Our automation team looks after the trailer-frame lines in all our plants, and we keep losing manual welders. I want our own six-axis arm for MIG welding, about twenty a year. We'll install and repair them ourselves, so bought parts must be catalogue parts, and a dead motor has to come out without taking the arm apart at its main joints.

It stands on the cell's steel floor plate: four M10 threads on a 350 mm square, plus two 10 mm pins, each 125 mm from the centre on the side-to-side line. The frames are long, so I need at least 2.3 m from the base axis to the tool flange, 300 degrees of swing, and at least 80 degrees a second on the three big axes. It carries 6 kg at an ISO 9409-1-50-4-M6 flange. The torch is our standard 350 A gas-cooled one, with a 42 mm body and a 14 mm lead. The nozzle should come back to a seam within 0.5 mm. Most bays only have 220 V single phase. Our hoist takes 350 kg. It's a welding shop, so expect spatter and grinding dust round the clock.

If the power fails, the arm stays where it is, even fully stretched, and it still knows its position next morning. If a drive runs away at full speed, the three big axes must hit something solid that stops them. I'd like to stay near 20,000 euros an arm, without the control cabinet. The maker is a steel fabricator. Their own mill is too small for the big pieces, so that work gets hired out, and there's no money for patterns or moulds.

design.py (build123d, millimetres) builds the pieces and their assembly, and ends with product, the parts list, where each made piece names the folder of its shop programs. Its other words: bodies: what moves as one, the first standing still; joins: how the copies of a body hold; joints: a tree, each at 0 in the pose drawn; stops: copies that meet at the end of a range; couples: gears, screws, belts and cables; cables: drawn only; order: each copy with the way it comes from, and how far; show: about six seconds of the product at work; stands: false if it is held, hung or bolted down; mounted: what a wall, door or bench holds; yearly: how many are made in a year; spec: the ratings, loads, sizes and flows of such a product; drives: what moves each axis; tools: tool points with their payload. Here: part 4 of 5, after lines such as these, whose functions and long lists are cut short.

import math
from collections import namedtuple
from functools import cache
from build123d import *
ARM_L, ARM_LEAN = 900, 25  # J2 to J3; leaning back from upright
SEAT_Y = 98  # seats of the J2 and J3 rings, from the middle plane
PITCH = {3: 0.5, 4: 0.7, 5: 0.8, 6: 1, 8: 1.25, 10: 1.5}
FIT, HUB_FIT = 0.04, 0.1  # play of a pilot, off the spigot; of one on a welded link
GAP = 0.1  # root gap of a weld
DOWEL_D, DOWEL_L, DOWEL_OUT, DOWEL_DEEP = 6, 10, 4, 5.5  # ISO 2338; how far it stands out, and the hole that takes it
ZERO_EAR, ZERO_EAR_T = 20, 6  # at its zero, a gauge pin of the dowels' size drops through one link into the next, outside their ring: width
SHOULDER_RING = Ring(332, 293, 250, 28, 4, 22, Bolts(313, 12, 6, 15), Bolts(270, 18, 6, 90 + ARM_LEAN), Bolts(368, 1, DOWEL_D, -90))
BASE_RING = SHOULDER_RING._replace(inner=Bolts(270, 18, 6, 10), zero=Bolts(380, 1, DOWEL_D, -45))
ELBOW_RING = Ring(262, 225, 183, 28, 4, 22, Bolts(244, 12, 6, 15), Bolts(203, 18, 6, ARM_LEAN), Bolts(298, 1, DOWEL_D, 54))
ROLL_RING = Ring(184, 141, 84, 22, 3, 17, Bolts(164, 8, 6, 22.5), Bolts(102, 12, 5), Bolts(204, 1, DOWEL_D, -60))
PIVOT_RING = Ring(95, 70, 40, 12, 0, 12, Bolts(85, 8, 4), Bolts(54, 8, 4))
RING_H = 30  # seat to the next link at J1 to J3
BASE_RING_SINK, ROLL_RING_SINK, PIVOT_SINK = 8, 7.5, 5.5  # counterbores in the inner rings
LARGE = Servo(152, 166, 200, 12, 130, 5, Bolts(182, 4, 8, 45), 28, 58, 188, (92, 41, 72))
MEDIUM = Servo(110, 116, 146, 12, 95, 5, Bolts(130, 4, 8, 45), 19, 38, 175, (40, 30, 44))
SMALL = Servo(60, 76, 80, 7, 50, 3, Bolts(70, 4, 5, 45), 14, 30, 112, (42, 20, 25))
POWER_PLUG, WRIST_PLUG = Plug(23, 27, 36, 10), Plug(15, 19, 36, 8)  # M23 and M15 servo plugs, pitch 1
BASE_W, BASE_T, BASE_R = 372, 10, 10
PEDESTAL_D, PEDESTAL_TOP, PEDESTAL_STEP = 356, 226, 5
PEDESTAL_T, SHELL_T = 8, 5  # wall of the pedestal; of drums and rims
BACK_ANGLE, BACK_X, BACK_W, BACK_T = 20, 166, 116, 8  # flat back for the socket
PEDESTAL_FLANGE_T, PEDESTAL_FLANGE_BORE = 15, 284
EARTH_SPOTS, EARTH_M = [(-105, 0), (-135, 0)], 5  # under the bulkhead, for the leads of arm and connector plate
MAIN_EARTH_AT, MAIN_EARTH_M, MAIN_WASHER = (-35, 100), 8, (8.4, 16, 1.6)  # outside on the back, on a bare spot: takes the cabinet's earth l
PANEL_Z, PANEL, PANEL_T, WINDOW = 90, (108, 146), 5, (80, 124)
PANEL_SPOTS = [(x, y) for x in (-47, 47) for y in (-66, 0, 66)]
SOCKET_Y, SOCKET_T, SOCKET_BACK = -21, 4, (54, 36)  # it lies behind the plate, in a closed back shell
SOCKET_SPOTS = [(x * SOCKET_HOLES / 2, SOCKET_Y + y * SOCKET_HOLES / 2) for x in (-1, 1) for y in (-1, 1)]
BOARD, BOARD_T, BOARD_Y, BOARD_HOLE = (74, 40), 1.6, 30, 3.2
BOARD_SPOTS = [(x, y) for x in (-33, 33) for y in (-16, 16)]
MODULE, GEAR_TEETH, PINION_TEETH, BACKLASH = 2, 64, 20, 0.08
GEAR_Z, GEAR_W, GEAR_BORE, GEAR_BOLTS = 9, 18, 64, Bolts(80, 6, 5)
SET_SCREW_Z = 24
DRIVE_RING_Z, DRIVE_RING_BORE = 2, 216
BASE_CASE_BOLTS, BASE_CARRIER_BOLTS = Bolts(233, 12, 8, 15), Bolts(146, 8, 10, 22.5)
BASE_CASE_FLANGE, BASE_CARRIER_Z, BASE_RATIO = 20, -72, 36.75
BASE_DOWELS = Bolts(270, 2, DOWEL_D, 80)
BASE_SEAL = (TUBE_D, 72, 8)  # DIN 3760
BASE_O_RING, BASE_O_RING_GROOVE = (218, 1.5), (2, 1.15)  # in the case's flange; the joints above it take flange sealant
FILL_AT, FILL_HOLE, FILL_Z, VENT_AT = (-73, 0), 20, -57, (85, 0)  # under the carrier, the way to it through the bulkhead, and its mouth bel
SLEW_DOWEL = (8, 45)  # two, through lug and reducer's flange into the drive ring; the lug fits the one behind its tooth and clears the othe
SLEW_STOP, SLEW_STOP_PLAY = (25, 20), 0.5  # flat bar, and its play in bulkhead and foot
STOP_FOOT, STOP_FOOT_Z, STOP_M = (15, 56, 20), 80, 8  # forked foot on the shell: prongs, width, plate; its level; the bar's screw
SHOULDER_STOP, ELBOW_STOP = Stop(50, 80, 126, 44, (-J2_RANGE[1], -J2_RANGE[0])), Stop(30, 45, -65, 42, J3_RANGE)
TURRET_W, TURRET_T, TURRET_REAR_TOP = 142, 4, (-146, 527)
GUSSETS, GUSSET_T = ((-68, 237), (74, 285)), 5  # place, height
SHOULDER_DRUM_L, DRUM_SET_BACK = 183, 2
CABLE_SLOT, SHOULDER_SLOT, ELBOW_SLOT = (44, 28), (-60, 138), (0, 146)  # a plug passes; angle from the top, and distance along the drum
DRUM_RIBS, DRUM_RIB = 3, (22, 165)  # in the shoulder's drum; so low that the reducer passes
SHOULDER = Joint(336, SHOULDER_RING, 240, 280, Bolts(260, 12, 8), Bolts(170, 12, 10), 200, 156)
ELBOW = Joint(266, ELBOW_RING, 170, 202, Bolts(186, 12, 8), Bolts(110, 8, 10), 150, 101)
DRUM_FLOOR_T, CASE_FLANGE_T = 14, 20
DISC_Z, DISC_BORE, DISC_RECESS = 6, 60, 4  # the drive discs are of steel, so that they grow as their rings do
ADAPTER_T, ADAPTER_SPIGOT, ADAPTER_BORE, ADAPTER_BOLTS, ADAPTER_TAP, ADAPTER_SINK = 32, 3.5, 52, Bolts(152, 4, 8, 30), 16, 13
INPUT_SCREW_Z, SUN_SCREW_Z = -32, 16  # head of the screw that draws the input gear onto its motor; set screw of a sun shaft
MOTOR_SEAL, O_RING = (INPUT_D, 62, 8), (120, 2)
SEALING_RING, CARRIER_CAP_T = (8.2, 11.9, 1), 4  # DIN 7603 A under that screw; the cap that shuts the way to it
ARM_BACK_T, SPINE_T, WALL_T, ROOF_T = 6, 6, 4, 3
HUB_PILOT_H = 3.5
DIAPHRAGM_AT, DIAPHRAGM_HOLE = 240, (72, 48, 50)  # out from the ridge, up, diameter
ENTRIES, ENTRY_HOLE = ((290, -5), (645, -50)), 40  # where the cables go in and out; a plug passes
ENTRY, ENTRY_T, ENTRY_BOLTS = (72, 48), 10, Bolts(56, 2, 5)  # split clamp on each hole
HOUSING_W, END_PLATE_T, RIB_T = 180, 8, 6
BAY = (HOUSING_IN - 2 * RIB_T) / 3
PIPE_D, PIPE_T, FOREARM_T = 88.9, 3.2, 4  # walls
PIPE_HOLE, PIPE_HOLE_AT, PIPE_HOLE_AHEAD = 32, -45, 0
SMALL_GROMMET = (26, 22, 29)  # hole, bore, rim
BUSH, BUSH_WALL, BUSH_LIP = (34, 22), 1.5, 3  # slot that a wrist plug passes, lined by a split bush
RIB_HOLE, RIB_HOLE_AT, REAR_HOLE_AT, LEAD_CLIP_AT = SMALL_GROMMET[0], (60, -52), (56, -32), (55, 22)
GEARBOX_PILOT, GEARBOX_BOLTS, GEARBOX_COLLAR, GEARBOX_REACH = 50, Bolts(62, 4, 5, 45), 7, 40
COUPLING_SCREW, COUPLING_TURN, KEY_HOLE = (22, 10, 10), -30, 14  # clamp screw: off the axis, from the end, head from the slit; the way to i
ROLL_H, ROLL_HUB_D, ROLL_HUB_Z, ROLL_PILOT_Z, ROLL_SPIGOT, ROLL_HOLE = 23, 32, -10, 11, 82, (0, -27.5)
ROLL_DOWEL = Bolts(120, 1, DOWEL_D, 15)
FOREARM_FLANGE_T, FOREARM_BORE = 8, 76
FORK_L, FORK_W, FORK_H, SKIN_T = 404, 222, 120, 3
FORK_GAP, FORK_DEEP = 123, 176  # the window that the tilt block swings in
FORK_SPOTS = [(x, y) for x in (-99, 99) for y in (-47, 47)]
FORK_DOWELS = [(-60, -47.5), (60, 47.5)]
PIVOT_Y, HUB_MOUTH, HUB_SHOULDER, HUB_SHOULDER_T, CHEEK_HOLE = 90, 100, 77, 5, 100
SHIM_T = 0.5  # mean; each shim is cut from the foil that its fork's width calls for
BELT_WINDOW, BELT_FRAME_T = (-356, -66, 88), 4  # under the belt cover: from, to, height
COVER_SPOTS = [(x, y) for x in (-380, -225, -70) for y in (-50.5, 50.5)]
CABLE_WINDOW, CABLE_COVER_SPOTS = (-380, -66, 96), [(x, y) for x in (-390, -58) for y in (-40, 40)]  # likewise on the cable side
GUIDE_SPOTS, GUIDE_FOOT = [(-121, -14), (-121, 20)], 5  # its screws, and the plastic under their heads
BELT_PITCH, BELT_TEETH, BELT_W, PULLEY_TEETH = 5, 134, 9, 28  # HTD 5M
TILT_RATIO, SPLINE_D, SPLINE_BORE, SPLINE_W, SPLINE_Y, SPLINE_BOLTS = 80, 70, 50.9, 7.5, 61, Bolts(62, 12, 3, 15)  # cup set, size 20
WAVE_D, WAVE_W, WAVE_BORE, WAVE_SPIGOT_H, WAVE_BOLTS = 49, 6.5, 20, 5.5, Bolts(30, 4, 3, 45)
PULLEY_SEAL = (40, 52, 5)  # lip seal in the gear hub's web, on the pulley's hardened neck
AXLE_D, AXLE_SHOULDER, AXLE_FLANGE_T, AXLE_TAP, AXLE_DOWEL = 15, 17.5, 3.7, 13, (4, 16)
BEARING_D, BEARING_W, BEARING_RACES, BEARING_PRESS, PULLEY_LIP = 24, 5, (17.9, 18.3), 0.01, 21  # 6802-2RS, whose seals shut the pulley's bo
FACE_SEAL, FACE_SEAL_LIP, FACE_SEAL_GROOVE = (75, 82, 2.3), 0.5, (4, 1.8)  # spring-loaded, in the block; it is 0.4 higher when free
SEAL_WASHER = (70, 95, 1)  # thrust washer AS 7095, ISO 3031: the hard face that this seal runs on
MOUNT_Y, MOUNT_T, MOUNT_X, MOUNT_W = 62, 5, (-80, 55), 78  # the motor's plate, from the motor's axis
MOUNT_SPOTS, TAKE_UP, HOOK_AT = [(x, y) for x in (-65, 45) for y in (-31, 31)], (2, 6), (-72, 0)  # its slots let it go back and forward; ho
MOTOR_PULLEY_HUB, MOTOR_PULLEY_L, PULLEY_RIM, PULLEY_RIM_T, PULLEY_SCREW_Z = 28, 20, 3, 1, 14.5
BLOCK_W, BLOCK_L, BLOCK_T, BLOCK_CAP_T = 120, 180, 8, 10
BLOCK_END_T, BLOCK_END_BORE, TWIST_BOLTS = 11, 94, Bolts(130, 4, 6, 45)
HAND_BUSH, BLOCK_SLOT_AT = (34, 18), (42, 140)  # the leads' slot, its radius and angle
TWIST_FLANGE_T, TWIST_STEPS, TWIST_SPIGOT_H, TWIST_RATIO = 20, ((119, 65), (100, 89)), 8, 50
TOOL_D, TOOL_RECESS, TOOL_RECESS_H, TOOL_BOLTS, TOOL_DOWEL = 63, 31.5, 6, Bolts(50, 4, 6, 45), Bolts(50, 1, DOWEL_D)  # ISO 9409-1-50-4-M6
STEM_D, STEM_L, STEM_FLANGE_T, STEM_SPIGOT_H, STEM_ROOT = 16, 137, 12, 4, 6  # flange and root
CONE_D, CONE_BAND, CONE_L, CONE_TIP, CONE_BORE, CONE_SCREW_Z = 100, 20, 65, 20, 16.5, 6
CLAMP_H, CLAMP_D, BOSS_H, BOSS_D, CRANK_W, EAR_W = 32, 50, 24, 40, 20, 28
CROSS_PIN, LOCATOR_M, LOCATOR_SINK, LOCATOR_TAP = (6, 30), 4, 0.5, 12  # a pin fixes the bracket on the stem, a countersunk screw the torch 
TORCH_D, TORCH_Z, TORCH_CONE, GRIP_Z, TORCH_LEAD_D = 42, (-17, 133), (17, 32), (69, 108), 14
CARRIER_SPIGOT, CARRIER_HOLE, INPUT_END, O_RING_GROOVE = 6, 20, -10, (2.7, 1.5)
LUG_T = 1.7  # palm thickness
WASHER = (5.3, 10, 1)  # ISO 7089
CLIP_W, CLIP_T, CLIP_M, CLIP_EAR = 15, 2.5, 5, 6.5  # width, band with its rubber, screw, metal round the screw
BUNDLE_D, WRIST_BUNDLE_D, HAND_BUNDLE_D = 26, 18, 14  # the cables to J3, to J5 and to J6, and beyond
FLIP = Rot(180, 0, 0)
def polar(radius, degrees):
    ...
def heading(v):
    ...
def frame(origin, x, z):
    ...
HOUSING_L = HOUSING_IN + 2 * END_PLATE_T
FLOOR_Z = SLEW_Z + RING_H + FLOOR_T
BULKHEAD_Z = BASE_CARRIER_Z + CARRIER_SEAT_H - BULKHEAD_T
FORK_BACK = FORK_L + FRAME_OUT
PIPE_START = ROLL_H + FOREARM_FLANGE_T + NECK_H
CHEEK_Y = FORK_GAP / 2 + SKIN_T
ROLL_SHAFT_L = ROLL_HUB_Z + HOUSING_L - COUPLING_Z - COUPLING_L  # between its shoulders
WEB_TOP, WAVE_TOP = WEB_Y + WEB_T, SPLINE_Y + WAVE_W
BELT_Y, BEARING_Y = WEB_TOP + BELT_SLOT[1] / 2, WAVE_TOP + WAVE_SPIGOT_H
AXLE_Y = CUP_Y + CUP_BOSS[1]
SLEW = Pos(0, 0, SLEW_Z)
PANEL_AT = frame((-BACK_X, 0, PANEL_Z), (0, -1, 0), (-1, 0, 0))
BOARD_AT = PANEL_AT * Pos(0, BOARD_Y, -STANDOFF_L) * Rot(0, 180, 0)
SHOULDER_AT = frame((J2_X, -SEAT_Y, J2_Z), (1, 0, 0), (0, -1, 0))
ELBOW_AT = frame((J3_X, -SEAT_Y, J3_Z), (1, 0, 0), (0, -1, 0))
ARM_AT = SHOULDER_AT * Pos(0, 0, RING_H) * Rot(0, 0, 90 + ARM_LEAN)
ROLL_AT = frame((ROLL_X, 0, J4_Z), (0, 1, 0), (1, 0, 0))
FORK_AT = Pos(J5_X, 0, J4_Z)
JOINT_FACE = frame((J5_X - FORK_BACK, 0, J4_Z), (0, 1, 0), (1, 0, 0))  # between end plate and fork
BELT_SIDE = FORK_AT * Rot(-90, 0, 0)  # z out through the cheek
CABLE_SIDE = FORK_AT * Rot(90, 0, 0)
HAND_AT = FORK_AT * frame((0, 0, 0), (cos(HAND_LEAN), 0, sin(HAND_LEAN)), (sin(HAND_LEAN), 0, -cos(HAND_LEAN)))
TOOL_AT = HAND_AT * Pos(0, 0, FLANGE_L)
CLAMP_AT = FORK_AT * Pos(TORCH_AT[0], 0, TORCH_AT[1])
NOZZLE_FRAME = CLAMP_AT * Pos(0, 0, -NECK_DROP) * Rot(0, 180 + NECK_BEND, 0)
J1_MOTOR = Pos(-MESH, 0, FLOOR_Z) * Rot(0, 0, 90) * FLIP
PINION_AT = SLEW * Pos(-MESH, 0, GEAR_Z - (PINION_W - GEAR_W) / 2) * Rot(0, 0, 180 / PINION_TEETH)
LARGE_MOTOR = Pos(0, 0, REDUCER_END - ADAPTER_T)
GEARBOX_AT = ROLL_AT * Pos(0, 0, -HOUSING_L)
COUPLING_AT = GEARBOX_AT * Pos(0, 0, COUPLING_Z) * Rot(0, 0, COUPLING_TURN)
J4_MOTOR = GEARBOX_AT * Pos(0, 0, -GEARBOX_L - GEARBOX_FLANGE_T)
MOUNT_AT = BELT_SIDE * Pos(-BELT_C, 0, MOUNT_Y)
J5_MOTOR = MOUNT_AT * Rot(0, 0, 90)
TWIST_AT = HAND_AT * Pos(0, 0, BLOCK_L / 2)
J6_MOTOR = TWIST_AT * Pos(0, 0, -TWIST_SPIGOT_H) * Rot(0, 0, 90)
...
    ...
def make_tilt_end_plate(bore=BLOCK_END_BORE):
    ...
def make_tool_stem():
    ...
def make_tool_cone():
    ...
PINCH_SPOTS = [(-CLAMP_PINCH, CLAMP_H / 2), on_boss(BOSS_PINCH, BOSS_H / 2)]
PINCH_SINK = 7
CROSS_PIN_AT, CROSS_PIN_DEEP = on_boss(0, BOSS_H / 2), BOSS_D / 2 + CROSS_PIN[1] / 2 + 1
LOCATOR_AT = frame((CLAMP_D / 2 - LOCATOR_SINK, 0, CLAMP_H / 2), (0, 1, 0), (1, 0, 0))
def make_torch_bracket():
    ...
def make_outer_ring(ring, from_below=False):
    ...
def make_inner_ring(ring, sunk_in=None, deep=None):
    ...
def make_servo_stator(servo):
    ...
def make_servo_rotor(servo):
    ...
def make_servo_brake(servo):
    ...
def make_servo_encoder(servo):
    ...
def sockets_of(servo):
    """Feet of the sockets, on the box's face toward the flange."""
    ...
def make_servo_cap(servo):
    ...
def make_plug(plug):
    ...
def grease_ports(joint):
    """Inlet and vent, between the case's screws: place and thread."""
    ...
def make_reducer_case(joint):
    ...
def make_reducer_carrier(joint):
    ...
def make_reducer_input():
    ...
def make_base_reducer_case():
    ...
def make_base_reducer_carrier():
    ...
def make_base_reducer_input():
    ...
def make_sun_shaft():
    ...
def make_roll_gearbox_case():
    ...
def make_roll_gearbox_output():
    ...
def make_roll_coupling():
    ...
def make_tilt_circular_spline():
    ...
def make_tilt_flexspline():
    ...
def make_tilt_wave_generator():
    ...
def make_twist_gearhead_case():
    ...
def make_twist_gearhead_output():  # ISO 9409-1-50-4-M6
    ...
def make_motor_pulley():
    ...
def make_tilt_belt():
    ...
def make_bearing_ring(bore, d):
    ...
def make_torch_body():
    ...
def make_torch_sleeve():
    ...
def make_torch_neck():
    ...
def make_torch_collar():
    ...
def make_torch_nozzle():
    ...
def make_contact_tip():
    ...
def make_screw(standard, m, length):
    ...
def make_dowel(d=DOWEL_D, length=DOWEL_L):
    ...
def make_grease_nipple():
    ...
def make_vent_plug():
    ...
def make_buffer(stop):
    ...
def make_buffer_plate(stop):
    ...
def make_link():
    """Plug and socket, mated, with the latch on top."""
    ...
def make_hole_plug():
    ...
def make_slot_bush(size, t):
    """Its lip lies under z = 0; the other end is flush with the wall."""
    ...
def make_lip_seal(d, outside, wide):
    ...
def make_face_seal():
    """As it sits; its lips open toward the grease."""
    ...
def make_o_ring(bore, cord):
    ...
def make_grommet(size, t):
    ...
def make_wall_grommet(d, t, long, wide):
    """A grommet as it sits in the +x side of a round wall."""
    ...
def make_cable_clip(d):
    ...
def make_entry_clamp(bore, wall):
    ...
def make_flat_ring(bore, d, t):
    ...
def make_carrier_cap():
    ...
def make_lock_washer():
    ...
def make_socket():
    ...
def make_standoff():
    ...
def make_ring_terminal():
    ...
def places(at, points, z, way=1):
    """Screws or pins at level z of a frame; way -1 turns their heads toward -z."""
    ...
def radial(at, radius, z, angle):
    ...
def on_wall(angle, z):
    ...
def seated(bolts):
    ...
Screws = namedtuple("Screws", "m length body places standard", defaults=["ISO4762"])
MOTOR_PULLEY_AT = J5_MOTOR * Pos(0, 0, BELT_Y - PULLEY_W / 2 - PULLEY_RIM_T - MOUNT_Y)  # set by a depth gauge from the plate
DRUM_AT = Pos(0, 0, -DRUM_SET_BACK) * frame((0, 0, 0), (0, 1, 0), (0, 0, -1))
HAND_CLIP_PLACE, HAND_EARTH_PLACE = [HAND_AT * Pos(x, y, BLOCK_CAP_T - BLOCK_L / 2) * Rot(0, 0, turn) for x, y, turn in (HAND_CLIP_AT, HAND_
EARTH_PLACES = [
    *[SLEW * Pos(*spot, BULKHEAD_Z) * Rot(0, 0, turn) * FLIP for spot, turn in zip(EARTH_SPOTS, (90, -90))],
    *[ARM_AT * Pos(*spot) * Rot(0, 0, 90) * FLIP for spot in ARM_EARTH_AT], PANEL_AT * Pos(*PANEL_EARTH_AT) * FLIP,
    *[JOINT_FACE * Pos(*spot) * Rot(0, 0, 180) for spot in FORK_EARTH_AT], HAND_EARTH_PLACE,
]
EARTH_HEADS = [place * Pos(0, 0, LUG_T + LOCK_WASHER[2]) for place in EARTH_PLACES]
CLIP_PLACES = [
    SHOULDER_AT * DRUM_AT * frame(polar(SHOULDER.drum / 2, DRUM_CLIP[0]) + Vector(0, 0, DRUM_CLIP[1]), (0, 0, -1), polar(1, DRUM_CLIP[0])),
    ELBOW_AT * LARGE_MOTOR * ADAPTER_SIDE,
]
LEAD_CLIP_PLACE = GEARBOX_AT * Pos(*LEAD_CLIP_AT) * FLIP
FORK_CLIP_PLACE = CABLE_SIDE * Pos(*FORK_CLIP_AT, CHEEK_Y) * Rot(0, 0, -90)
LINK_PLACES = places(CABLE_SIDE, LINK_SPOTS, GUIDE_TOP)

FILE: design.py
STOP_FOOT_AT = Pos(0, 0, STOP_FOOT_Z)
# Screws are class 10.9, those of hubs, rings and the J5 gear 12.9, the pivot rings' A2-70; all but the earth screws go in with medium threadlocker.
SCREWS = {
    "Base ring screw": Screws(6, 30, "base", places(SLEW, spots(BASE_RING.outer), -PEDESTAL_FLANGE_T, -1)),
    "Base carrier screw": Screws(10, 25, "base", places(SLEW, spots(BASE_CARRIER_BOLTS), BULKHEAD_Z, -1)),
    "Slew stop screw": Screws(STOP_M, 35, "base", places(STOP_FOOT_AT * STOP_SCREW, [(0, 0)], SLEW_STOP[0])),
    "Main earth screw": Screws(MAIN_EARTH_M, 12, "base", places(PANEL_AT, [MAIN_EARTH_AT], 2 * MAIN_WASHER[2])),
    "Earth screw": Screws(EARTH_M, 12, "base", EARTH_HEADS[:2]),
    "Arm earth screw": Screws(EARTH_M, 8, "upper arm", EARTH_HEADS[2:4]),
    "Panel earth screw": Screws(EARTH_M, 8, "base", EARTH_HEADS[4:5]),
    "Fork earth screw": Screws(EARTH_M, 10, "forearm", EARTH_HEADS[5:7]),
    "Hand earth screw": Screws(EARTH_M, 8, "hand", EARTH_HEADS[7:]),
    "Guide screw": Screws(3, 8, "forearm", places(CABLE_SIDE, GUIDE_SPOTS, CHEEK_Y + GUIDE_FOOT)),
    "Fork clip screw": Screws(CLIP_M, 6, "forearm", places(FORK_CLIP_PLACE, [(0, 0)], CLIP_T)),
    "Wrist clamp screw": Screws(ENTRY_BOLTS.m, 16, "forearm", places(JOINT_FACE, spots(ENTRY_BOLTS), ENTRY_T)),
    "Hand clip screw": Screws(CLIP_M, 8, "hand", places(HAND_CLIP_PLACE, [(0, 0)], CLIP_T)),
    "Entry screw": Screws(ENTRY_BOLTS.m, 16, "upper arm", places(ARM_AT, ENTRY_SPOTS, -ENTRY_T, -1)),
    "Turret clip screw": Screws(CLIP_M, 8, "turret", places(CLIP_PLACES[0], [(0, 0)], CLIP_T)),
    "Elbow clip screw": Screws(CLIP_M, 10, "elbow housing", places(CLIP_PLACES[1], [(0, 0)], CLIP_T)),
    "Lead clip screw": Screws(CLIP_M, 10, "elbow housing", places(LEAD_CLIP_PLACE, [(0, 0)], CLIP_T)),
    "Panel screw": Screws(4, 12, "base", places(PANEL_AT, PANEL_SPOTS, PANEL_T)),
    "Socket screw": Screws(4, 10, "base", places(PANEL_AT, SOCKET_SPOTS, PANEL_T), "ISO10642"),
    "Board screw": Screws(3, 6, "base", places(BOARD_AT, BOARD_SPOTS, BOARD_T)),
    "Turret screw": Screws(6, 25, "turret", places(SLEW, spots(BASE_RING.inner), BASE_RING.low + BASE_RING_SINK, -1)),
    "Base case screw": Screws(8, 50, "turret", places(SLEW, spots(BASE_CASE_BOLTS), SLEW_LUG_Z, -1)),
    "Centre gear screw": Screws(5, 25, "centre gear", places(SLEW, spots(GEAR_BOLTS), GEAR_Z + GEAR_W), "ISO10642"),
    "Pinion set screw": Screws(5, 6, "J1 rotor", radial(PINION_AT, MEDIUM.shaft / 2 + 6, SET_SCREW_Z, 90), "ISO4026"),
    "J1 motor screw": Screws(8, 20, "turret", places(J1_MOTOR, spots(MEDIUM.bolts), -MEDIUM.flange, -1)),
    "Roll ring screw": Screws(6, 25, "elbow housing", places(ROLL_AT, spots(ROLL_RING.outer), ROLL_RING.high - seated(ROLL_RING.outer))),
    "Gearbox screw": Screws(5, 16, "elbow housing", places(GEARBOX_AT, spots(GEARBOX_BOLTS), END_PLATE_T)),
    "J4 motor screw": Screws(5, 16, "elbow housing", places(J4_MOTOR, spots(SMALL.bolts), -SMALL.flange, -1)),
    "Forearm screw": Screws(5, 20, "forearm", places(ROLL_AT, spots(ROLL_RING.inner), ROLL_RING.low + ROLL_RING_SINK, -1)),
    "Fork screw": Screws(6, 16, "forearm", places(JOINT_FACE, FORK_SPOTS, -END_PLATE_T, -1), "ISO10642"),
    "Coupling screw": Screws(8, 30, "forearm", [COUPLING_AT * at * Pos(0, 0, COUPLING_SCREW[2]) for at in CLAMP_SCREWS]),
    "J5 motor screw": Screws(5, 12, "forearm", places(J5_MOTOR, spots(SMALL.bolts), -SMALL.flange, -1)),
    "Motor plate screw": Screws(5, 12, "forearm", places(MOUNT_AT, MOUNT_SPOTS, MOUNT_T + WASHER[2])),
    "Pulley set screw": Screws(4, 6, "J5 rotor", radial(MOTOR_PULLEY_AT, SMALL.shaft / 2 + 6, PULLEY_SCREW_Z, 90), "ISO4026"),
    "Spline screw": Screws(3, 12, "forearm", places(BELT_SIDE, spots(SPLINE_BOLTS), WEB_TOP), "ISO10642"),
    "Axle screw": Screws(4, 16, "hand", places(BELT_SIDE, CUP_SCREWS, AXLE_Y + AXLE_FLANGE_T)),
    "Generator screw": Screws(3, 25, "tilt input", places(BELT_SIDE, spots(WAVE_BOLTS), PULLEY_TOP), "ISO10642"),
    "Pivot cap screw": Screws(5, 16, "hand", places(BELT_SIDE, [(0, 0)], PIVOT_CAP_TOP), "ISO10642"),
    "Cover screw": Screws(3, 8, "forearm", places(BELT_SIDE, COVER_SPOTS, FORK_W / 2), "ISO10642"),
    "Cable cover screw": Screws(3, 8, "forearm", places(CABLE_SIDE, CABLE_COVER_SPOTS, FORK_W / 2), "ISO10642"),
    "J6 motor screw": Screws(5, 16, "hand", places(J6_MOTOR, spots(SMALL.bolts), -SMALL.flange, -1)),
    "Twist screw": Screws(6, 25, "hand", places(TWIST_AT, spots(TWIST_BOLTS), TWIST_FLANGE_T - seated(TWIST_BOLTS))),
    "Stem screw": Screws(6, 20, "tool", places(TOOL_AT, spots(TOOL_BOLTS), STEM_FLANGE_T)),
    "Cone set screw": Screws(6, 16, "tool", radial(TOOL_AT, TOOL_D / 2 + 16 - FIT / 2, CONE_SCREW_Z, 180), "ISO4026"),
    "Pinch screw": Screws(6, 20, "tool", places(CLAMP_AT * Plane.XZ.location, PINCH_SPOTS, PINCH_SINK - EAR_W / 2, -1)),
    "Locating screw": Screws(LOCATOR_M, 10, "tool", [CLAMP_AT * LOCATOR_AT], "ISO10642"),
}
MAIN_JOINTS = {"Shoulder": (SHOULDER, SHOULDER_AT, "turret", "J2"), "Elbow": (ELBOW, ELBOW_AT, "elbow housing", "J3")}
for name, (joint, at, housing, axis) in MAIN_JOINTS.items():
    SCREWS |= {
        f"{name} ring screw": Screws(6, 30, housing, places(at, spots(joint.ring.outer), joint.ring.high - seated(joint.ring.outer))),
        f"{name} case screw": Screws(8, 35, housing, places(at, spots(joint.case), -DRUM_FLOOR_T - CASE_FLANGE_T, -1)),
        f"{name} carrier screw": Screws(10, 25, "upper arm", places(at, spots(joint.carrier), RING_H - DISC_RECESS - seated(joint.carrier))),
        f"{name} hub screw": Screws(6, 30, "upper arm", places(at, spots(joint.ring.inner), RING_H + ARM_BACK_T)),
        f"{name} adapter screw": Screws(8, 30, housing, places(at * LARGE_MOTOR, spots(ADAPTER_BOLTS), ADAPTER_SINK, -1)),
        f"{name} input screw": Screws(8, 55, f"{axis} rotor", places(at, [(0, 0)], INPUT_SCREW_Z + SEALING_RING[2])),
        f"{axis} motor screw": Screws(8, 25, housing, places(at * LARGE_MOTOR, spots(LARGE.bolts), -LARGE.flange, -1)),
    }
for axis, at in (("J4", J4_MOTOR), ("J6", J6_MOTOR)):
    SCREWS[f"{axis} set screw"] = Screws(4, 4, f"{axis} rotor", radial(at, SMALL.shaft / 2 + 4, SUN_SCREW_Z, 90), "ISO4026")
for name, at, length in (("Belt side", BELT_SIDE, 10), ("Cable side", CABLE_SIDE, 45)):
    SCREWS[f"{name} outer screw"] = Screws(4, 12, "forearm", places(at, spots(PIVOT_RING.outer), RING_TOP - seated(PIVOT_RING.outer)))
    SCREWS[f"{name} inner screw"] = Screws(4, length, "hand", places(at, spots(PIVOT_RING.inner), RING_TOP - PIVOT_SINK))
DOWELS = [
    *places(SLEW, spots(BASE_DOWELS), RING_H + DOWEL_OUT - DOWEL_L),
    *[p for joint, at, *_ in MAIN_JOINTS.values() for p in places(at, hub_dowel(joint), RING_H - HUB_PILOT_H + DOWEL_OUT - DOWEL_L)],
    *places(ROLL_AT, spots(ROLL_DOWEL), ROLL_H + DOWEL_OUT - DOWEL_L + 0.3),
    *places(JOINT_FACE, FORK_DOWELS, -DOWEL_OUT),
    *places(TOOL_AT, spots(TOOL_DOWEL), DOWEL_OUT - DOWEL_L),
]
LARGE_MOTORS, SMALL_MOTORS = [SHOULDER_AT * LARGE_MOTOR, ELBOW_AT * LARGE_MOTOR], [J4_MOTOR, J5_MOTOR, J6_MOTOR]
PLUGS = [at * sockets_of(servo)[0] for servo, motors in ((MEDIUM, [J1_MOTOR]), (LARGE, LARGE_MOTORS), (SMALL, SMALL_MOTORS)) for at in motors]
ENCODER_PLUGS = [at * sockets_of(SMALL)[1] for at in SMALL_MOTORS]
PORTS = [[at * Pos(*spot, -DRUM_FLOOR_T - CASE_FLANGE_T) * FLIP for spot, _ in grease_ports(joint)] for joint, at, *_ in MAIN_JOINTS.values()]

NIPPLES = [SLEW * Pos(*FILL_AT, BASE_CARRIER_Z) * FLIP, *[inlet for inlet, _ in PORTS]]
VENTS = [Pos(*VENT_AT, FLOOR_Z), *[outlet for _, outlet in PORTS]]
BUFFERS = {name: [at * seat for seat in buffer_seats(joint, stop)] for (name, (joint, at, *_)), stop in zip(MAIN_JOINTS.items(), (SHOULDER_STOP, ELBOW_STOP))}
DRUM_RIB_AT = frame((SHOULDER.drum / 2 - SHELL_T - GAP, SHELL_T / 2, -DRUM_SET_BACK - SHOULDER_DRUM_L), (1, 0, 0), (0, -1, 0))
ROLL_SHAFT_AT = ROLL_AT * Pos(0, 0, ROLL_HUB_Z - ROLL_SHAFT_L)
BAYS = [-HOUSING_L / 2 + k * (BAY + RIB_T) for k in (-1, 0, 1)]
UPRIGHT = Plane.XZ.location


def screws(name):
    s = SCREWS[name]
    return [place * make_screw(s.standard, s.m, s.length) for place in s.places]


def leaning(foot, top, skip):
    """A turret wall between the sides, flush with their edge from foot to top."""
    way = (top - foot).normalized()
    start = foot + way * skip
    return frame((start.X, 0, start.Y), (way.X, 0, way.Y), (-way.Y, 0, way.X) if foot is FRONT_FOOT else (way.Y, 0, -way.X))


def diaphragm_at(side):
    way = ridge(0)[1]
    return ARM_AT * frame(way * (DIAPHRAGM_AT - side * ROOF_T / 2), polar(side, heading(way) + 90), way * side)


if __name__ == "__main__":
    assembly = Compound(children=[
        Location() * make_base_plate(),  # Base plate-1
        Pos(0, 0, BASE_T) * make_pedestal_shell(),  # Pedestal shell-1
        PANEL_AT * Pos(0, 0, -BACK_T) * make_pedestal_back(),  # Pedestal back-1
        SLEW * Pos(0, 0, BULKHEAD_Z) * make_pedestal_bulkhead(),  # Pedestal bulkhead-1
        SLEW * make_pedestal_flange(),  # Pedestal flange-1
        STOP_FOOT_AT * make_stop_foot(),  # Stop foot-1
        Pos(0, 0, PEDESTAL_TOP - 2 * ZERO_EAR_T) * make_base_gauge_ear(),  # Base gauge ear-1
        STOP_FOOT_AT * make_slew_stop(),  # Slew stop-1
        SLEW * Pos(0, 0, SLEW_LUG_Z) * make_slew_lug(),  # Slew lug-1
        *[place * make_dowel(*SLEW_DOWEL) for place in places(SLEW, SLEW_DOWELS, SLEW_LUG_Z)],  # Slew dowel
        SHOULDER_AT * make_shoulder_stop(),  # Shoulder stop-1
        SHOULDER_AT * make_shoulder_lug(),  # Shoulder lug-1
        *[place * make_buffer(SHOULDER_STOP) for place in BUFFERS["Shoulder"]],  # Shoulder buffer
        *[place * make_buffer_plate(SHOULDER_STOP) for place in BUFFERS["Shoulder"]],  # Shoulder buffer plate
        ELBOW_AT * make_elbow_stop(),  # Elbow stop-1
        ELBOW_AT * make_elbow_lug(),  # Elbow lug-1
        *[place * make_buffer(ELBOW_STOP) for place in BUFFERS["Elbow"]],  # Elbow buffer
        *[place * make_buffer_plate(ELBOW_STOP) for place in BUFFERS["Elbow"]],  # Elbow buffer plate
        *[place * make_grease_nipple() for place in NIPPLES],  # Grease nipple
        *[place * make_vent_plug() for place in VENTS],  # Vent plug
        *[PANEL_AT * Pos(*MAIN_EARTH_AT, k * MAIN_WASHER[2]) * make_flat_ring(*MAIN_WASHER) for k in (0, 1)],  # Main earth washer
        PANEL_AT * make_connector_plate(),  # Connector plate-1
        PANEL_AT * Pos(0, SOCKET_Y) * make_socket(),  # Robot socket-1
        *[place * make_standoff() for place in places(PANEL_AT, STANDOFF_SPOTS, 0, -1)],  # Standoff
        BOARD_AT * make_battery_board(),  # Battery board-1
        *[place * make_ring_terminal() for place in EARTH_PLACES],  # Earth terminal
        *[place * Pos(0, 0, LUG_T) * make_lock_washer() for place in EARTH_PLACES],  # Earth washer
        SLEW * make_outer_ring(BASE_RING, True),  # Base outer ring-1
        SLEW * make_inner_ring(BASE_RING, BASE_RING.low, BASE_RING_SINK),  # Base inner ring-1
        SLEW * make_base_reducer_case(),  # Base reducer case-1
        SLEW * make_base_reducer_carrier(),  # Base reducer carrier-1
        SLEW * make_base_reducer_input(),  # Base reducer input-1
        SLEW * Pos(0, 0, DRIVE_RING_Z - BASE_O_RING_GROOVE[1] / 2) * make_o_ring(*BASE_O_RING),  # Base O-ring-1
        SLEW * Pos(0, 0, BASE_CARRIER_Z - CARRIER_SPIGOT) * make_lip_seal(*BASE_SEAL),  # Tube seal-1
        SLEW * make_slew_drive_ring(),  # Slew drive ring-1
        SLEW * Pos(0, 0, GEAR_Z) * make_centre_gear(),  # Centre gear-1
        PINION_AT * make_pinion(),  # Pinion-1
        SLEW * make_cable_tube(),  # Cable tube-1
        J1_MOTOR * make_servo_stator(MEDIUM),  # Base servo stator-1
        J1_MOTOR * Rot(0, 0, 90 - 180 / PINION_TEETH) * make_servo_rotor(MEDIUM),  # Base servo rotor-1
        J1_MOTOR * make_servo_brake(MEDIUM),  # Base servo brake-1
        J1_MOTOR * make_servo_encoder(MEDIUM),  # Base servo encoder-1
        J1_MOTOR * make_servo_cap(MEDIUM),  # Base servo cap-1
        SLEW * Pos(0, 0, RING_H) * make_turret_floor(),  # Turret floor-1
        *[Pos(0, y, 0) * UPRIGHT * make_turret_side() for y in (TURRET_T - TURRET_W / 2, TURRET_W / 2)],  # Turret side
        leaning(REAR_FOOT, REAR_TOP, 0.6) * make_turret_rear(),  # Turret rear-1
        leaning(FRONT_FOOT, FRONT_TOUCH, 0) * make_turret_front(),  # Turret front-1
        frame((GUSSETS[0][0] - GUSSET_T / 2, TURRET_W / 2, FLOOR_Z), (0, 1, 0), (1, 0, 0)) * make_rear_gusset(),  # Rear gusset-1
        frame((GUSSETS[1][0] - GUSSET_T / 2, TURRET_W / 2, FLOOR_Z), (0, 1, 0), (1, 0, 0)) * make_front_gusset(),  # Front gusset-1
        SHOULDER_AT * DRUM_AT * make_shoulder_drum(),  # Shoulder drum-1
        *[SHOULDER_AT * Rot(0, 0, 360 * k / DRUM_RIBS) * DRUM_RIB_AT * make_drum_rib() for k in range(DRUM_RIBS)],  # Drum rib
        SHOULDER_AT * make_shoulder_drum_floor(),  # Shoulder drum floor-1
        SHOULDER_AT * make_outer_ring(SHOULDER_RING),  # Shoulder outer ring-1
        SHOULDER_AT * make_inner_ring(SHOULDER_RING),  # Shoulder inner ring-1
        SHOULDER_AT * make_reducer_case(SHOULDER),  # Shoulder reducer case-1
        SHOULDER_AT * make_reducer_carrier(SHOULDER),  # Shoulder reducer carrier-1
        SHOULDER_AT * make_reducer_input(),  # Shoulder reducer input-1
        SHOULDER_AT * make_shoulder_drive_disc(),  # Shoulder drive disc-1
        *[at * make_motor_adapter() for at in LARGE_MOTORS],  # Motor adapter
        *[at * Pos(0, 0, ADAPTER_RECESS) * make_lip_seal(*MOTOR_SEAL) for at in LARGE_MOTORS],  # Input seal
        *[at * Pos(0, 0, ADAPTER_T + O_RING_GROOVE[1] / 2) * make_o_ring(*O_RING) for at in LARGE_MOTORS],  # Adapter O-ring
        *[at * Pos(0, 0, INPUT_SCREW_Z) * make_flat_ring(*SEALING_RING) for at in (SHOULDER_AT, ELBOW_AT)],  # Sealing ring
        *[at * Pos(0, 0, DISC_Z + CARRIER_SPIGOT) * make_carrier_cap() for at in (SHOULDER_AT, ELBOW_AT)],  # Carrier cap
        *[at * make_servo_stator(LARGE) for at in LARGE_MOTORS],  # Main servo stator
        *[at * make_servo_rotor(LARGE) for at in LARGE_MOTORS],  # Main servo rotor
        *[at * make_servo_brake(LARGE) for at in LARGE_MOTORS],  # Main servo brake
        *[at * make_servo_encoder(LARGE) for at in LARGE_MOTORS],  # Main servo encoder
        *[at * make_servo_cap(LARGE) for at in LARGE_MOTORS],  # Main servo cap
        ARM_AT * make_arm_back(),  # Arm back-1
        ARM_AT * Rot(0, 0, heading(ridge(0)[1])) * make_shoulder_hub_rim(),  # Shoulder hub rim-1
        ARM_AT * Pos(ARM_L, 0) * Rot(0, 0, heading(ridge(1)[1])) * make_elbow_hub_rim(),  # Elbow hub rim-1
        SHOULDER_AT * Pos(0, 0, RING_H) * make_shoulder_hub_floor(),  # Shoulder hub floor-1
        SHOULDER_AT * Pos(0, 0, RING_H) * make_shoulder_gauge_ear(),  # Shoulder gauge ear-1
        ELBOW_AT * Pos(0, 0, RING_H) * make_elbow_hub_floor(),  # Elbow hub floor-1
        ELBOW_AT * Pos(0, 0, RING_H) * make_elbow_gauge_ear(),  # Elbow gauge ear-1
        ARM_AT * Pos(0, 0, ARM_BACK_T) * make_arm_spine(),  # Arm spine-1
        ARM_AT * Pos(0, 0, ARM_BACK_T) * make_front_wall(),  # Front wall-1
        ARM_AT * Pos(0, 0, ARM_BACK_T) * make_rear_wall(),  # Rear wall-1
        *[diaphragm_at(side) * make_arm_diaphragm() for side in (FRONT, REAR)],  # Arm diaphragm
        ARM_AT * roof_plane(0, FRONT)[0].location * make_lower_front_roof(),  # Lower front roof-1
        ARM_AT * roof_plane(0, REAR)[0].location * make_lower_rear_roof(),  # Lower rear roof-1
        ARM_AT * roof_plane(1, FRONT)[0].location * make_upper_front_roof(),  # Upper front roof-1
        ARM_AT * roof_plane(1, REAR)[0].location * make_upper_rear_roof(),  # Upper rear roof-1
        *[place * make_entry_clamp(BUNDLE_D, ARM_BACK_T) for place in places(ARM_AT, ENTRIES, 0, -1)],  # Entry clamp
        *[place * make_cable_clip(BUNDLE_D) for place in CLIP_PLACES],  # Cable clip
        SHOULDER_AT * DRUM_AT * on_wall(*SHOULDER_SLOT) * make_wall_grommet(SHOULDER.drum, SHELL_T, *CABLE_SLOT),  # Shoulder grommet-1
        ELBOW_AT * DRUM_AT * on_wall(*ELBOW_SLOT) * make_wall_grommet(ELBOW.drum, SHELL_T, *CABLE_SLOT),  # Elbow grommet-1
        ROLL_AT * on_wall(PIPE_HOLE_AT, PIPE_HOLE_AHEAD - HOUSING_L / 2) * make_wall_grommet(PIPE_D, PIPE_T, PIPE_HOLE, PIPE_HOLE),  # Tube grommet-1
        ROLL_AT * ROLL_SLOT_AT * make_slot_bush(BUSH, ROLL_DISC_T),  # Disc grommet-1
        ELBOW_AT * DRUM_AT * make_elbow_drum(),  # Elbow drum-1
        ELBOW_AT * make_elbow_drum_floor(),  # Elbow drum floor-1
        ELBOW_AT * make_outer_ring(ELBOW_RING),  # Elbow outer ring-1
        ELBOW_AT * make_inner_ring(ELBOW_RING),  # Elbow inner ring-1
        ELBOW_AT * make_reducer_case(ELBOW),  # Elbow reducer case-1
        ELBOW_AT * make_reducer_carrier(ELBOW),  # Elbow reducer carrier-1
        ELBOW_AT * make_reducer_input(),  # Elbow reducer input-1
        ELBOW_AT * make_elbow_drive_disc(),  # Elbow drive disc-1
        ROLL_AT * Pos(0, 0, -END_PLATE_T) * make_elbow_front_plate(),  # Elbow front plate-1
        GEARBOX_AT * make_elbow_rear_plate(),  # Elbow rear plate-1
        *[ROLL_AT * Pos(0, 0, z + BAY / 2) * make_elbow_rib() for z in BAYS[:2]],  # Elbow rib
        GEARBOX_AT * Pos(0, 0, END_PLATE_T) * make_elbow_tube(),  # Elbow tube-1
        *[ROLL_AT * Rot(0, 0, turn) * frame((RIB_T / 2, PIPE_D / 2, z), (0, 0, 1), (-1, 0, 0)) * make_elbow_fin() for z in BAYS for turn in (-90, 0, 90)],  # Elbow fin
        ELBOW_AT * Pos(0, 0, -SEAT_Y - RIB_T / 2) * make_middle_web(),  # Middle web-1
        *[ELBOW_AT * Pos(0, 0, -SEAT_Y) * Rot(0, turn, 0) * Pos(0, 0, -RIB_T / 2) * make_end_web() for turn in (180, 0)],  # End web
        ROLL_AT * Pos(*RIB_HOLE_AT, BAYS[0] + BAY / 2) * make_grommet(SMALL_GROMMET, RIB_T),  # Rib grommet-1
        GEARBOX_AT * Pos(*REAR_HOLE_AT) * make_grommet(SMALL_GROMMET, END_PLATE_T),  # Rear grommet-1
        LEAD_CLIP_PLACE * make_cable_clip(TORCH_LEAD_D),  # Lead clip-1
        GEARBOX_AT * make_roll_gearbox_case(),  # Roll gearbox case-1
        GEARBOX_AT * make_roll_gearbox_output(),  # Roll gearbox output-1
        J4_MOTOR * make_sun_shaft(),  # Roll gearbox input-1
        *[at * make_servo_stator(SMALL) for at in SMALL_MOTORS],  # Wrist servo stator
        *[at * make_servo_rotor(SMALL) for at in SMALL_MOTORS],  # Wrist servo rotor
        *[at * make_servo_brake(SMALL) for at in SMALL_MOTORS],  # Wrist servo brake
        *[at * make_servo_encoder(SMALL) for at in SMALL_MOTORS],  # Wrist servo encoder
        *[at * make_servo_cap(SMALL) for at in SMALL_MOTORS],  # Wrist servo cap
        COUPLING_AT * make_roll_coupling(),  # Roll coupling-1
        ROLL_SHAFT_AT * make_roll_shaft(),  # Roll shaft-1
        ROLL_AT * make_outer_ring(ROLL_RING),  # Roll outer ring-1
        ROLL_AT * make_inner_ring(ROLL_RING, ROLL_RING.low, ROLL_RING_SINK),  # Roll inner ring-1
        ROLL_AT * make_roll_drive_disc(),  # Roll drive disc-1
        ROLL_AT * Pos(0, 0, ROLL_H) * make_forearm_flange(),  # Forearm flange-1
        ROLL_AT * Pos(0, 0, ROLL_H) * make_forearm_gauge_ear(),  # Forearm gauge ear-1
        *[place * make_hole_plug() for place in places(ROLL_AT, spots(ROLL_RING.outer), ROLL_H + FOREARM_FLANGE_T)],  # Hole plug
        ROLL_AT * Pos(0, 0, PIPE_START) * make_forearm_tube(),  # Forearm tube-1
        JOINT_FACE * Pos(0, 0, -END_PLATE_T) * make_forearm_end_plate(),  # Forearm end plate-1
        JOINT_FACE * make_entry_clamp(WRIST_BUNDLE_D, END_PLATE_T),  # Wrist clamp-1
        *[FORK_AT * Rot(turn, 0, 0) * Pos(-FORK_BACK - END_PLATE_T, 0, PIPE_D / 2) * make_fork_gusset() for turn in (0, 180)],  # Fork gusset
        JOINT_FACE * make_fork_frame(),  # Fork frame-1
        *[FORK_AT * Rot(turn, 0, 0) * Pos(0, 0, FORK_H / 2 - SKIN_T) * make_fork_deck() for turn in (180, 0)],  # Fork deck
        CABLE_SIDE * Pos(0, 0, FORK_W / 2 - SKIN_T - BELT_FRAME_T) * make_fork_side(),  # Fork side-1
        CABLE_SIDE * Pos(0, 0, FORK_W / 2 - SKIN_T) * make_cable_cover(),  # Cable cover-1
        BELT_SIDE * Pos(0, 0, FORK_W / 2 - SKIN_T - BELT_FRAME_T) * make_belt_frame(),  # Belt frame-1
        BELT_SIDE * Pos(0, 0, FORK_W / 2 - SKIN_T) * make_belt_cover(),  # Belt cover-1
        BELT_SIDE * Pos(0, 0, FORK_GAP / 2) * make_fork_cheek(),  # Fork cheek-1
        CABLE_SIDE * Pos(0, 0, FORK_GAP / 2) * make_cable_cheek(),  # Cable cheek-1
        JOINT_FACE * Pos(0, 0, FORK_BACK - FORK_DEEP - SKIN_T) * make_fork_wall(),  # Fork wall-1
        CABLE_SIDE * make_pivot_hub(),  # Pivot hub-1
        CABLE_SIDE * make_hub_liner(),  # Hub liner-1
        CABLE_SIDE * make_cable_guide(),  # Cable guide-1
        FORK_CLIP_PLACE * make_cable_clip(HAND_BUNDLE_D),  # Fork clip-1
        LINK_PLACES[0] * make_link(),  # Power link-1
        LINK_PLACES[1] * make_link(),  # Encoder link-1
        BELT_SIDE * make_gear_hub(),  # Gear hub-1
        BELT_SIDE * Pos(0, 0, MOUNT_Y - MOUNT_T) * make_motor_bulkhead(),  # Motor bulkhead-1
        MOUNT_AT * make_tilt_motor_plate(),  # Tilt motor plate-1
        *[place * make_flat_ring(*WASHER) for place in places(MOUNT_AT, MOUNT_SPOTS, MOUNT_T)],  # Motor plate washer
        MOTOR_PULLEY_AT * make_motor_pulley(),  # Motor pulley-1
        BELT_SIDE * Pos(0, 0, BELT_Y - BELT_W / 2) * make_tilt_belt(),  # Tilt belt-1
        *[at * Pos(0, 0, PIVOT_Y) * make_outer_ring(PIVOT_RING) for at in (BELT_SIDE, CABLE_SIDE)],  # Pivot outer ring
        *[at * Pos(0, 0, PIVOT_Y) * make_inner_ring(PIVOT_RING, PIVOT_RING.top, PIVOT_SINK) for at in (BELT_SIDE, CABLE_SIDE)],  # Pivot inner ring
        BELT_SIDE * make_tilt_pulley(),  # Tilt pulley-1
        *[BELT_SIDE * Pos(0, 0, BEARING_Y + k * BEARING_W) * make_bearing_ring(AXLE_D, BEARING_RACES[0]) for k in (0, 1)],  # Pulley bearing inner ring
        *[BELT_SIDE * Pos(0, 0, BEARING_Y + k * BEARING_W) * make_bearing_ring(BEARING_RACES[1], BEARING_D) for k in (0, 1)],  # Pulley bearing outer ring
        BELT_SIDE * make_tilt_circular_spline(),  # Tilt circular spline-1
        BELT_SIDE * make_tilt_flexspline(),  # Tilt flexspline-1
        BELT_SIDE * make_tilt_wave_generator(),  # Tilt wave generator-1
        BELT_SIDE * Pos(0, 0, WEB_TOP) * FLIP * make_lip_seal(*PULLEY_SEAL),  # Pulley seal-1
        BELT_SIDE * Pos(0, 0, BLOCK_W / 2 - FACE_SEAL_GROOVE[1]) * make_face_seal(),  # Tilt seal-1
        BELT_SIDE * Pos(0, 0, HUB_END - SEAL_WASHER[2]) * make_flat_ring(*SEAL_WASHER),  # Seal washer-1
        BELT_SIDE * make_tilt_boss(),  # Tilt boss-1
        BELT_SIDE * make_tilt_axle(),  # Tilt axle-1
        *[place * make_dowel(*AXLE_DOWEL) for place in places(BELT_SIDE, CUP_DOWELS, BOSS_FOOT)],  # Axle dowel
        BELT_SIDE * make_pivot_cap(),  # Pivot cap-1
        CABLE_SIDE * make_pivot_spacer(),  # Pivot spacer-1
        CABLE_SIDE * Pos(0, 0, PIVOT_Y - SHIM_T) * make_pivot_shim(),  # Pivot shim-1
        HAND_AT * make_tilt_tube(),  # Tilt tube-1
        HAND_AT * BLOCK_SLOT * make_slot_bush(HAND_BUSH, BLOCK_T),  # Hand grommet-1
        HAND_CLIP_PLACE * make_cable_clip(HAND_BUNDLE_D),  # Hand clip-1
        HAND_AT * Pos(0, 0, -BLOCK_L / 2) * make_tilt_cap(),  # Tilt cap-1
        TWIST_AT * Pos(0, 0, -BLOCK_END_T) * make_tilt_end_plate(),  # Tilt end plate-1
        TWIST_AT * make_twist_gearhead_case(),  # Twist gearhead case-1
        TWIST_AT * make_twist_gearhead_output(),  # Twist gearhead output-1
        J6_MOTOR * make_sun_shaft(),  # Twist gearhead input-1
        TOOL_AT * make_tool_stem(),  # Tool stem-1
        TOOL_AT * make_tool_cone(),  # Tool cone-1
        CLAMP_AT * make_torch_bracket(),  # Torch bracket-1
        CLAMP_AT * UPRIGHT * Pos(*CROSS_PIN_AT, -CROSS_PIN[1] / 2) * make_dowel(*CROSS_PIN),  # Cross pin-1
        CLAMP_AT * make_torch_body(),  # Torch body-1
        CLAMP_AT * make_torch_sleeve(),  # Torch sleeve-1
        CLAMP_AT * make_torch_neck(),  # Torch neck-1

        NOZZLE_FRAME * make_torch_collar(),  # Torch collar-1
        NOZZLE_FRAME * make_torch_nozzle(),  # Torch nozzle-1
        NOZZLE_FRAME * make_contact_tip(),  # Contact tip-1
        *[place * make_plug(POWER_PLUG) for place in PLUGS[:3]],  # Power plug
        *[place * make_plug(WRIST_PLUG) for place in PLUGS[3:]],  # Wrist plug
        *[place * make_plug(WRIST_PLUG) for place in ENCODER_PLUGS],  # Encoder plug
        *[place * make_dowel() for place in DOWELS],  # Dowel
        *screws("Base ring screw"),  # Base ring screw
        *screws("Base carrier screw"),  # Base carrier screw
        *screws("Slew stop screw"),  # Slew stop screw
        *screws("Main earth screw"),  # Main earth screw
        *screws("Earth screw"),  # Earth screw
        *screws("Arm earth screw"),  # Arm earth screw
        *screws("Panel earth screw"),  # Panel earth screw
        *screws("Fork earth screw"),  # Fork earth screw
        *screws("Hand earth screw"),  # Hand earth screw
        *screws("Guide screw"),  # Guide screw
        *screws("Fork clip screw"),  # Fork clip screw
        *screws("Wrist clamp screw"),  # Wrist clamp screw
        *screws("Hand clip screw"),  # Hand clip screw
        *screws("Entry screw"),  # Entry screw
        *screws("Turret clip screw"),  # Turret clip screw
        *screws("Elbow clip screw"),  # Elbow clip screw
        *screws("Lead clip screw"),  # Lead clip screw
        *screws("Panel screw"),  # Panel screw
        *screws("Socket screw"),  # Socket screw
        *screws("Board screw"),  # Board screw
        *screws("Turret screw"),  # Turret screw
        *screws("Base case screw"),  # Base case screw
        *screws("Centre gear screw"),  # Centre gear screw
        *screws("Pinion set screw"),  # Pinion set screw
        *screws("J1 motor screw"),  # J1 motor screw
        *screws("Roll ring screw"),  # Roll ring screw
        *screws("Gearbox screw"),  # Gearbox screw
        *screws("J4 motor screw"),  # J4 motor screw
        *screws("Forearm screw"),  # Forearm screw
        *screws("Fork screw"),  # Fork screw
        *screws("Coupling screw"),  # Coupling screw
        *screws("J5 motor screw"),  # J5 motor screw
        *screws("Pulley set screw"),  # Pulley set screw
        *screws("Motor plate screw"),  # Motor plate screw
        *screws("Spline screw"),  # Spline screw
        *screws("Axle screw"),  # Axle screw
        *screws("Generator screw"),  # Generator screw
        *screws("Pivot cap screw"),  # Pivot cap screw
        *screws("Cover screw"),  # Cover screw
        *screws("Cable cover screw"),  # Cable cover screw
        *screws("J6 motor screw"),  # J6 motor screw
        *screws("Twist screw"),  # Twist screw
        *screws("Stem screw"),  # Stem screw
        *screws("Cone set screw"),  # Cone set screw
        *screws("Pinch screw"),  # Pinch screw
        *screws("Locating screw"),  # Locating screw
        *screws("Shoulder ring screw"),  # Shoulder ring screw
        *screws("Shoulder case screw"),  # Shoulder case screw
        *screws("Shoulder carrier screw"),  # Shoulder carrier screw
        *screws("Shoulder hub screw"),  # Shoulder hub screw
        *screws("Shoulder adapter screw"),  # Shoulder adapter screw
        *screws("J2 motor screw"),  # J2 motor screw
        *screws("Elbow ring screw"),  # Elbow ring screw
        *screws("Elbow case screw"),  # Elbow case screw
        *screws("Elbow carrier screw"),  # Elbow carrier screw
        *screws("Elbow hub screw"),  # Elbow hub screw
        *screws("Elbow adapter screw"),  # Elbow adapter screw
        *screws("J3 motor screw"),  # J3 motor screw
        *screws("Shoulder input screw"),  # Shoulder input screw
        *screws("Elbow input screw"),  # Elbow input screw
        *screws("J4 set screw"),  # J4 set screw
        *screws("J6 set screw"),  # J6 set screw
        *screws("Belt side outer screw"),  # Belt side outer screw
        *screws("Belt side inner screw"),  # Belt side inner screw
        *screws("Cable side outer screw"),  # Cable side outer screw
        *screws("Cable side inner screw"),  # Cable side inner screw
    ])

# ---- The product
def many(name, count):
    return [f"{name}-{k}" for k in range(1, count + 1)]


def one(*names):
    return [f"{name}-1" for name in names]


def xyz(v):
    return [round(c, 4) + 0 for c in Vector(v)]


def point(at, *local):
    return (at * Pos(*local)).position


def toward(at, *local):
    return point(at, *local) - at.position


AHEAD, BEHIND, LEFT, RIGHT, ABOVE, BELOW = (1, 0, 0), (-1, 0, 0), (0, 1, 0), (0, -1, 0), (0, 0, 1), (0, 0, -1)
TOOLWARD = toward(HAND_AT, 0, 0, 1)
ROOFS = {
    "Lower front roof-1": one("Front wall", "Shoulder hub rim"),
    "Lower rear roof-1": one("Rear wall", "Shoulder hub rim"),
    "Upper front roof-1": one("Front wall", "Elbow hub rim", "Lower front roof"),
    "Upper rear roof-1": one("Rear wall", "Elbow hub rim", "Lower rear roof"),
}
CROSS_PLATES = ["Elbow rear plate-1", "Elbow rib-1", "Elbow rib-2", "Elbow front plate-1"]
SIDES, DECKS, CHEEKS = many("Turret side", 2), many("Fork deck", 2), one("Fork cheek", "Cable cheek")

# Each piece in the order of fitting: the side it comes from, and what it is welded to. MAG fillets; TIG on the forearm's flange and the aluminium tilt block.
# Steel weldments are stress relieved. Each link's seats are then bored and faced from one datum, on a boring mill out of house; the programs hold each plate alone
WELDMENTS = {
    "pedestal": [
        ("Base plate-1", ABOVE),
        ("Pedestal shell-1", ABOVE, "Base plate-1"),
        ("Pedestal back-1", BEHIND, "Base plate-1", "Pedestal shell-1"),
        ("Stop foot-1", ABOVE, "Pedestal shell-1"),
        ("Base gauge ear-1", ABOVE, "Pedestal shell-1"),
        ("Pedestal bulkhead-1", ABOVE, "Pedestal shell-1", "Pedestal back-1"),
        ("Pedestal flange-1", ABOVE, "Pedestal shell-1", "Pedestal back-1"),
    ],
    "turret": [
        ("Turret floor-1", ABOVE),
        *[(side, ABOVE, "Turret floor-1") for side in SIDES],
        ("Turret rear-1", BEHIND, "Turret floor-1", *SIDES),
        ("Turret front-1", AHEAD, "Turret floor-1", *SIDES),
        *[(gusset, LEFT, "Turret floor-1", "Turret side-2") for gusset in one("Rear gusset", "Front gusset")],
        ("Shoulder drum-1", RIGHT, "Turret front-1", *SIDES),
        ("Shoulder drum floor-1", RIGHT, "Shoulder drum-1"),
        *[(rib, LEFT, "Shoulder drum-1") for rib in many("Drum rib", DRUM_RIBS)],
        ("Shoulder stop-1", RIGHT, "Shoulder drum-1", SIDES[0]),
    ],
    "upper arm": [
        ("Arm back-1", RIGHT),
        *[step for hub in ("Shoulder", "Elbow") for step in ((f"{hub} hub rim-1", RIGHT, "Arm back-1"), (f"{hub} hub floor-1", LEFT, f"{hub} hub rim-1"))],
        *[(strip, RIGHT, *one("Arm back", "Shoulder hub rim", "Elbow hub rim")) for strip in one("Arm spine", "Front wall", "Rear wall")],
        *[(plate, RIGHT, "Arm back-1", "Arm spine-1") for plate in many("Arm diaphragm", 2)],
        *[(plate, RIGHT, "Arm spine-1", *seams) for plate, seams in ROOFS.items()],
        *[(lug, LEFT, "Arm back-1") for lug in one("Shoulder lug", "Elbow lug")],
        *[(f"{hub} gauge ear-1", LEFT, f"{hub} hub rim-1") for hub in ("Shoulder", "Elbow")],
    ],
    "elbow housing": [
        ("Elbow drum-1", RIGHT),
        ("Elbow drum floor-1", RIGHT, "Elbow drum-1"),
        ("Middle web-1", ABOVE, "Elbow drum-1"),
        ("Elbow tube-1", ABOVE, "Middle web-1"),
        *[(rib, way, "Elbow tube-1", "Elbow drum-1", "Middle web-1") for rib, way in zip(CROSS_PLATES[1:3], (BEHIND, AHEAD))],
        *[(web, way, "Elbow tube-1", "Elbow drum-1", rib) for web, rib, way in zip(many("End web", 2), CROSS_PLATES[1:3], (BEHIND, AHEAD))],
        *[(plate, way, "Elbow tube-1", "Elbow drum-1", web) for plate, web, way in zip(CROSS_PLATES[::3], many("End web", 2), (BEHIND, AHEAD))],
        *[(fin, (LEFT, ABOVE, RIGHT)[k % 3], "Elbow tube-1", *CROSS_PLATES[k // 3:k // 3 + 2]) for k, fin in enumerate(many("Elbow fin", 9))],
        ("Elbow stop-1", RIGHT, "Elbow drum-1"),
    ],
    "forearm": [
        ("Forearm flange-1", AHEAD),
        ("Forearm gauge ear-1", AHEAD, "Forearm flange-1"),
        ("Forearm tube-1", AHEAD, "Forearm flange-1"),
        ("Forearm end plate-1", AHEAD, "Forearm tube-1"),
        *[(gusset, way, "Forearm tube-1", "Forearm end plate-1") for gusset, way in zip(many("Fork gusset", 2), (ABOVE, BELOW))],
    ],
    "fork": [
        (DECKS[0], ABOVE),
        *[(plate, ABOVE, DECKS[0]) for plate in one("Fork frame", "Fork wall")],
        *[(cheek, ABOVE, DECKS[0], "Fork wall-1") for cheek in CHEEKS],
        ("Motor bulkhead-1", ABOVE, DECKS[0], "Fork wall-1"),
        ("Gear hub-1", LEFT, DECKS[0], "Fork cheek-1"),
        ("Pivot hub-1", ABOVE, DECKS[0], "Cable cheek-1"),
        ("Belt frame-1", LEFT, DECKS[0], "Fork frame-1", "Gear hub-1"),
        ("Fork side-1", RIGHT, DECKS[0], "Fork frame-1", "Pivot hub-1"),
        (DECKS[1], ABOVE, *CHEEKS, *one("Fork frame", "Motor bulkhead", "Gear hub", "Pivot hub", "Belt frame", "Fork side")),
    ],
    "tilt block": [("Tilt tube-1", TOOLWARD), *[(plate, way, "Tilt tube-1") for plate, way in zip(one("Tilt boss", "Tilt cap", "Tilt end plate"), (LEFT, -TOOLWARD, TOOLWARD))]],
}


def welded(name):
    return [copy for copy, *_ in WELDMENTS[name]]


def servo(kind, k, parts=("stator", "brake", "encoder", "cap")):
    return [f"{kind} servo {part}-{k}" for part in parts]


def main_drive(k):
    return [f"Motor adapter-{k}", f"Input seal-{k}", f"Adapter O-ring-{k}", f"Cable clip-{k}", *servo("Main", k)]


def earth(*numbers):
    return [f"Earth {part}-{k}" for part in ("terminal", "washer") for k in numbers]


def buffer(name, k):
    return [f"{name} buffer-{k}", f"{name} buffer plate-{k}"]


def wrist_servo(k):
    return [*servo("Wrist", k), f"Wrist plug-{k}", f"Encoder plug-{k}"]


TORCH = one("Torch body", "Torch sleeve", "Torch neck", "Torch collar", "Torch nozzle", "Contact tip")
BODIES = {
    "base": [
        *welded("pedestal"), *many("Standoff", 4), *many("Main earth washer", 2), *earth(1, 2, 5),
        *one("Connector plate", "Robot socket", "Battery board", "Base outer ring", "Base reducer carrier", "Tube seal", "Grease nipple", "Slew stop"),
    ],
    "turret": [
        *welded("turret"), *servo("Base", 1), *main_drive(1), *many("Power plug", 2), *many("Dowel", 2), *many("Slew dowel", 2), *many("Vent plug", 2), "Grease nipple-2",
        *one("Base inner ring", "Base reducer case", "Base O-ring", "Slew lug", "Slew drive ring", "Cable tube", "Shoulder outer ring", "Shoulder reducer case", "Shoulder grommet"),
    ],
    "centre gear": one("Centre gear", "Base reducer input"),
    "J1 rotor": one("Base servo rotor", "Pinion"),
    "upper arm": [
        *welded("upper arm"), *many("Entry clamp", 2), *many("Carrier cap", 2), *earth(3, 4), "Dowel-3", "Dowel-4",
        *[copy for name in MAIN_JOINTS for k in (1, 2) for copy in buffer(name, k)],
        *[f"{name} {part}-1" for name in MAIN_JOINTS for part in ("inner ring", "reducer carrier", "drive disc")],
    ],
    "J2 rotor": one("Main servo rotor", "Shoulder reducer input", "Sealing ring"),
    "elbow housing": [
        *welded("elbow housing"), *main_drive(2), *wrist_servo(1), "Power plug-3", "Grease nipple-3", "Vent plug-3",
        *one("Elbow outer ring", "Elbow reducer case", "Elbow grommet", "Tube grommet", "Rib grommet", "Rear grommet", "Lead clip", "Roll gearbox case", "Roll outer ring"),
    ],
    "J3 rotor": ["Main servo rotor-2", "Elbow reducer input-1", "Sealing ring-2"],
    "forearm": [
        *welded("forearm"), *welded("fork"), *wrist_servo(2), *earth(6, 7), *many("Pivot outer ring", 2), *many("Hole plug", ROLL_RING.outer.n), *many("Motor plate washer", 4),
        *one("Roll gearbox output", "Roll coupling", "Roll shaft", "Roll inner ring", "Roll drive disc", "Disc grommet", "Wrist clamp"), "Dowel-5", "Dowel-6", "Dowel-7",
        *one("Tilt motor plate", "Tilt belt", "Tilt circular spline", "Pulley seal", "Seal washer", "Belt cover"),
        *one("Hub liner", "Cable guide", "Fork clip", "Power link", "Encoder link", "Cable cover"),
    ],
    "J4 rotor": one("Wrist servo rotor", "Roll gearbox input"),
    "tilt input": [*one("Tilt pulley", "Tilt wave generator"), *many("Pulley bearing outer ring", 2)],
    "J5 rotor": ["Wrist servo rotor-2", "Motor pulley-1"],
    "hand": [
        *welded("tilt block"), *wrist_servo(3), *earth(8), *many("Pivot inner ring", 2), *many("Pulley bearing inner ring", 2), *many("Axle dowel", 2),
        *one("Tilt flexspline", "Tilt axle", "Tilt seal", "Pivot cap", "Pivot spacer", "Pivot shim", "Hand grommet", "Hand clip", "Twist gearhead case"),
    ],
    "J6 rotor": ["Wrist servo rotor-3", "Twist gearhead input-1"],
    "tool": [*one("Twist gearhead output", "Tool stem", "Tool cone", "Torch bracket", "Cross pin"), *TORCH, "Dowel-8"],
}
for name, s in SCREWS.items():
    BODIES[s.body] += many(name, len(s.places))

ORANGE, STEEL, ALLOY, HARD_ALLOY = "#f7801e paint", "mild steel S235", "aluminium 6061-T6", "aluminium 7075-T6"
MADE = {copy.rsplit("-", 1)[0]: (ALLOY if name == "tilt block" else STEEL, ORANGE) for name in WELDMENTS for copy in welded(name)} | {
    "Base plate": ("structural steel S355", ORANGE),
    "Connector plate": ("aluminium 5052-H32", ORANGE),
    "Battery board": ("FR4", "green plastic"),
    "Slew drive ring": (HARD_ALLOY, "aluminium"),
    "Centre gear": ("case-hardening steel 16MnCr5", "steel"),
    "Pinion": ("case-hardening steel 16MnCr5", "steel"),
    "Cable tube": ("steel C45", "steel"),
    "Shoulder drive disc": ("steel C45", "blackened steel"),
    "Elbow drive disc": ("steel C45", "blackened steel"),
    "Motor adapter": (ALLOY, "aluminium"),
    "Slew lug": ("structural steel S355", "zinc steel"),
    "Slew stop": ("structural steel S355", "zinc steel"),
    "Roll shaft": ("steel C45", "blackened steel"),
    "Roll drive disc": ("steel C45", "blackened steel"),
    "Belt cover": ("aluminium 5052-H32", ORANGE),
    "Cable cover": ("aluminium 5052-H32", ORANGE),
    "Hub liner": ("PA12", "white plastic"),
    "Cable guide": ("PA12", "white plastic"),
    "Tilt motor plate": (STEEL, "zinc steel"),
    "Tilt pulley": ("steel C45", "blackened steel"),
    "Tilt axle": ("alloy steel 42CrMo4", "steel"),  # bar bought quenched and tempered
    "Pivot cap": ("steel C45", ORANGE),
    "Pivot spacer": (ALLOY, "orange anodised"),
    "Pivot shim": ("stainless steel 304", "stainless steel"),
    "Tool stem": ("alloy steel 42CrMo4", "nickel"),  # bar bought quenched and tempered
    "Tool cone": (ALLOY, "aluminium"),
    "Torch bracket": (ALLOY, "black anodised"),
}


def thread(d, start, end, male=False, pitch=None):
    return [{"male": male, "d": d, "pitch": pitch or PITCH[d], "from": xyz(start), "to": xyz(end)}]


def threads(bolts, z0, z1):
    return [hole for x, y in spots(bolts) for hole in thread(bolts.m, (x, y, z0), (x, y, z1))]
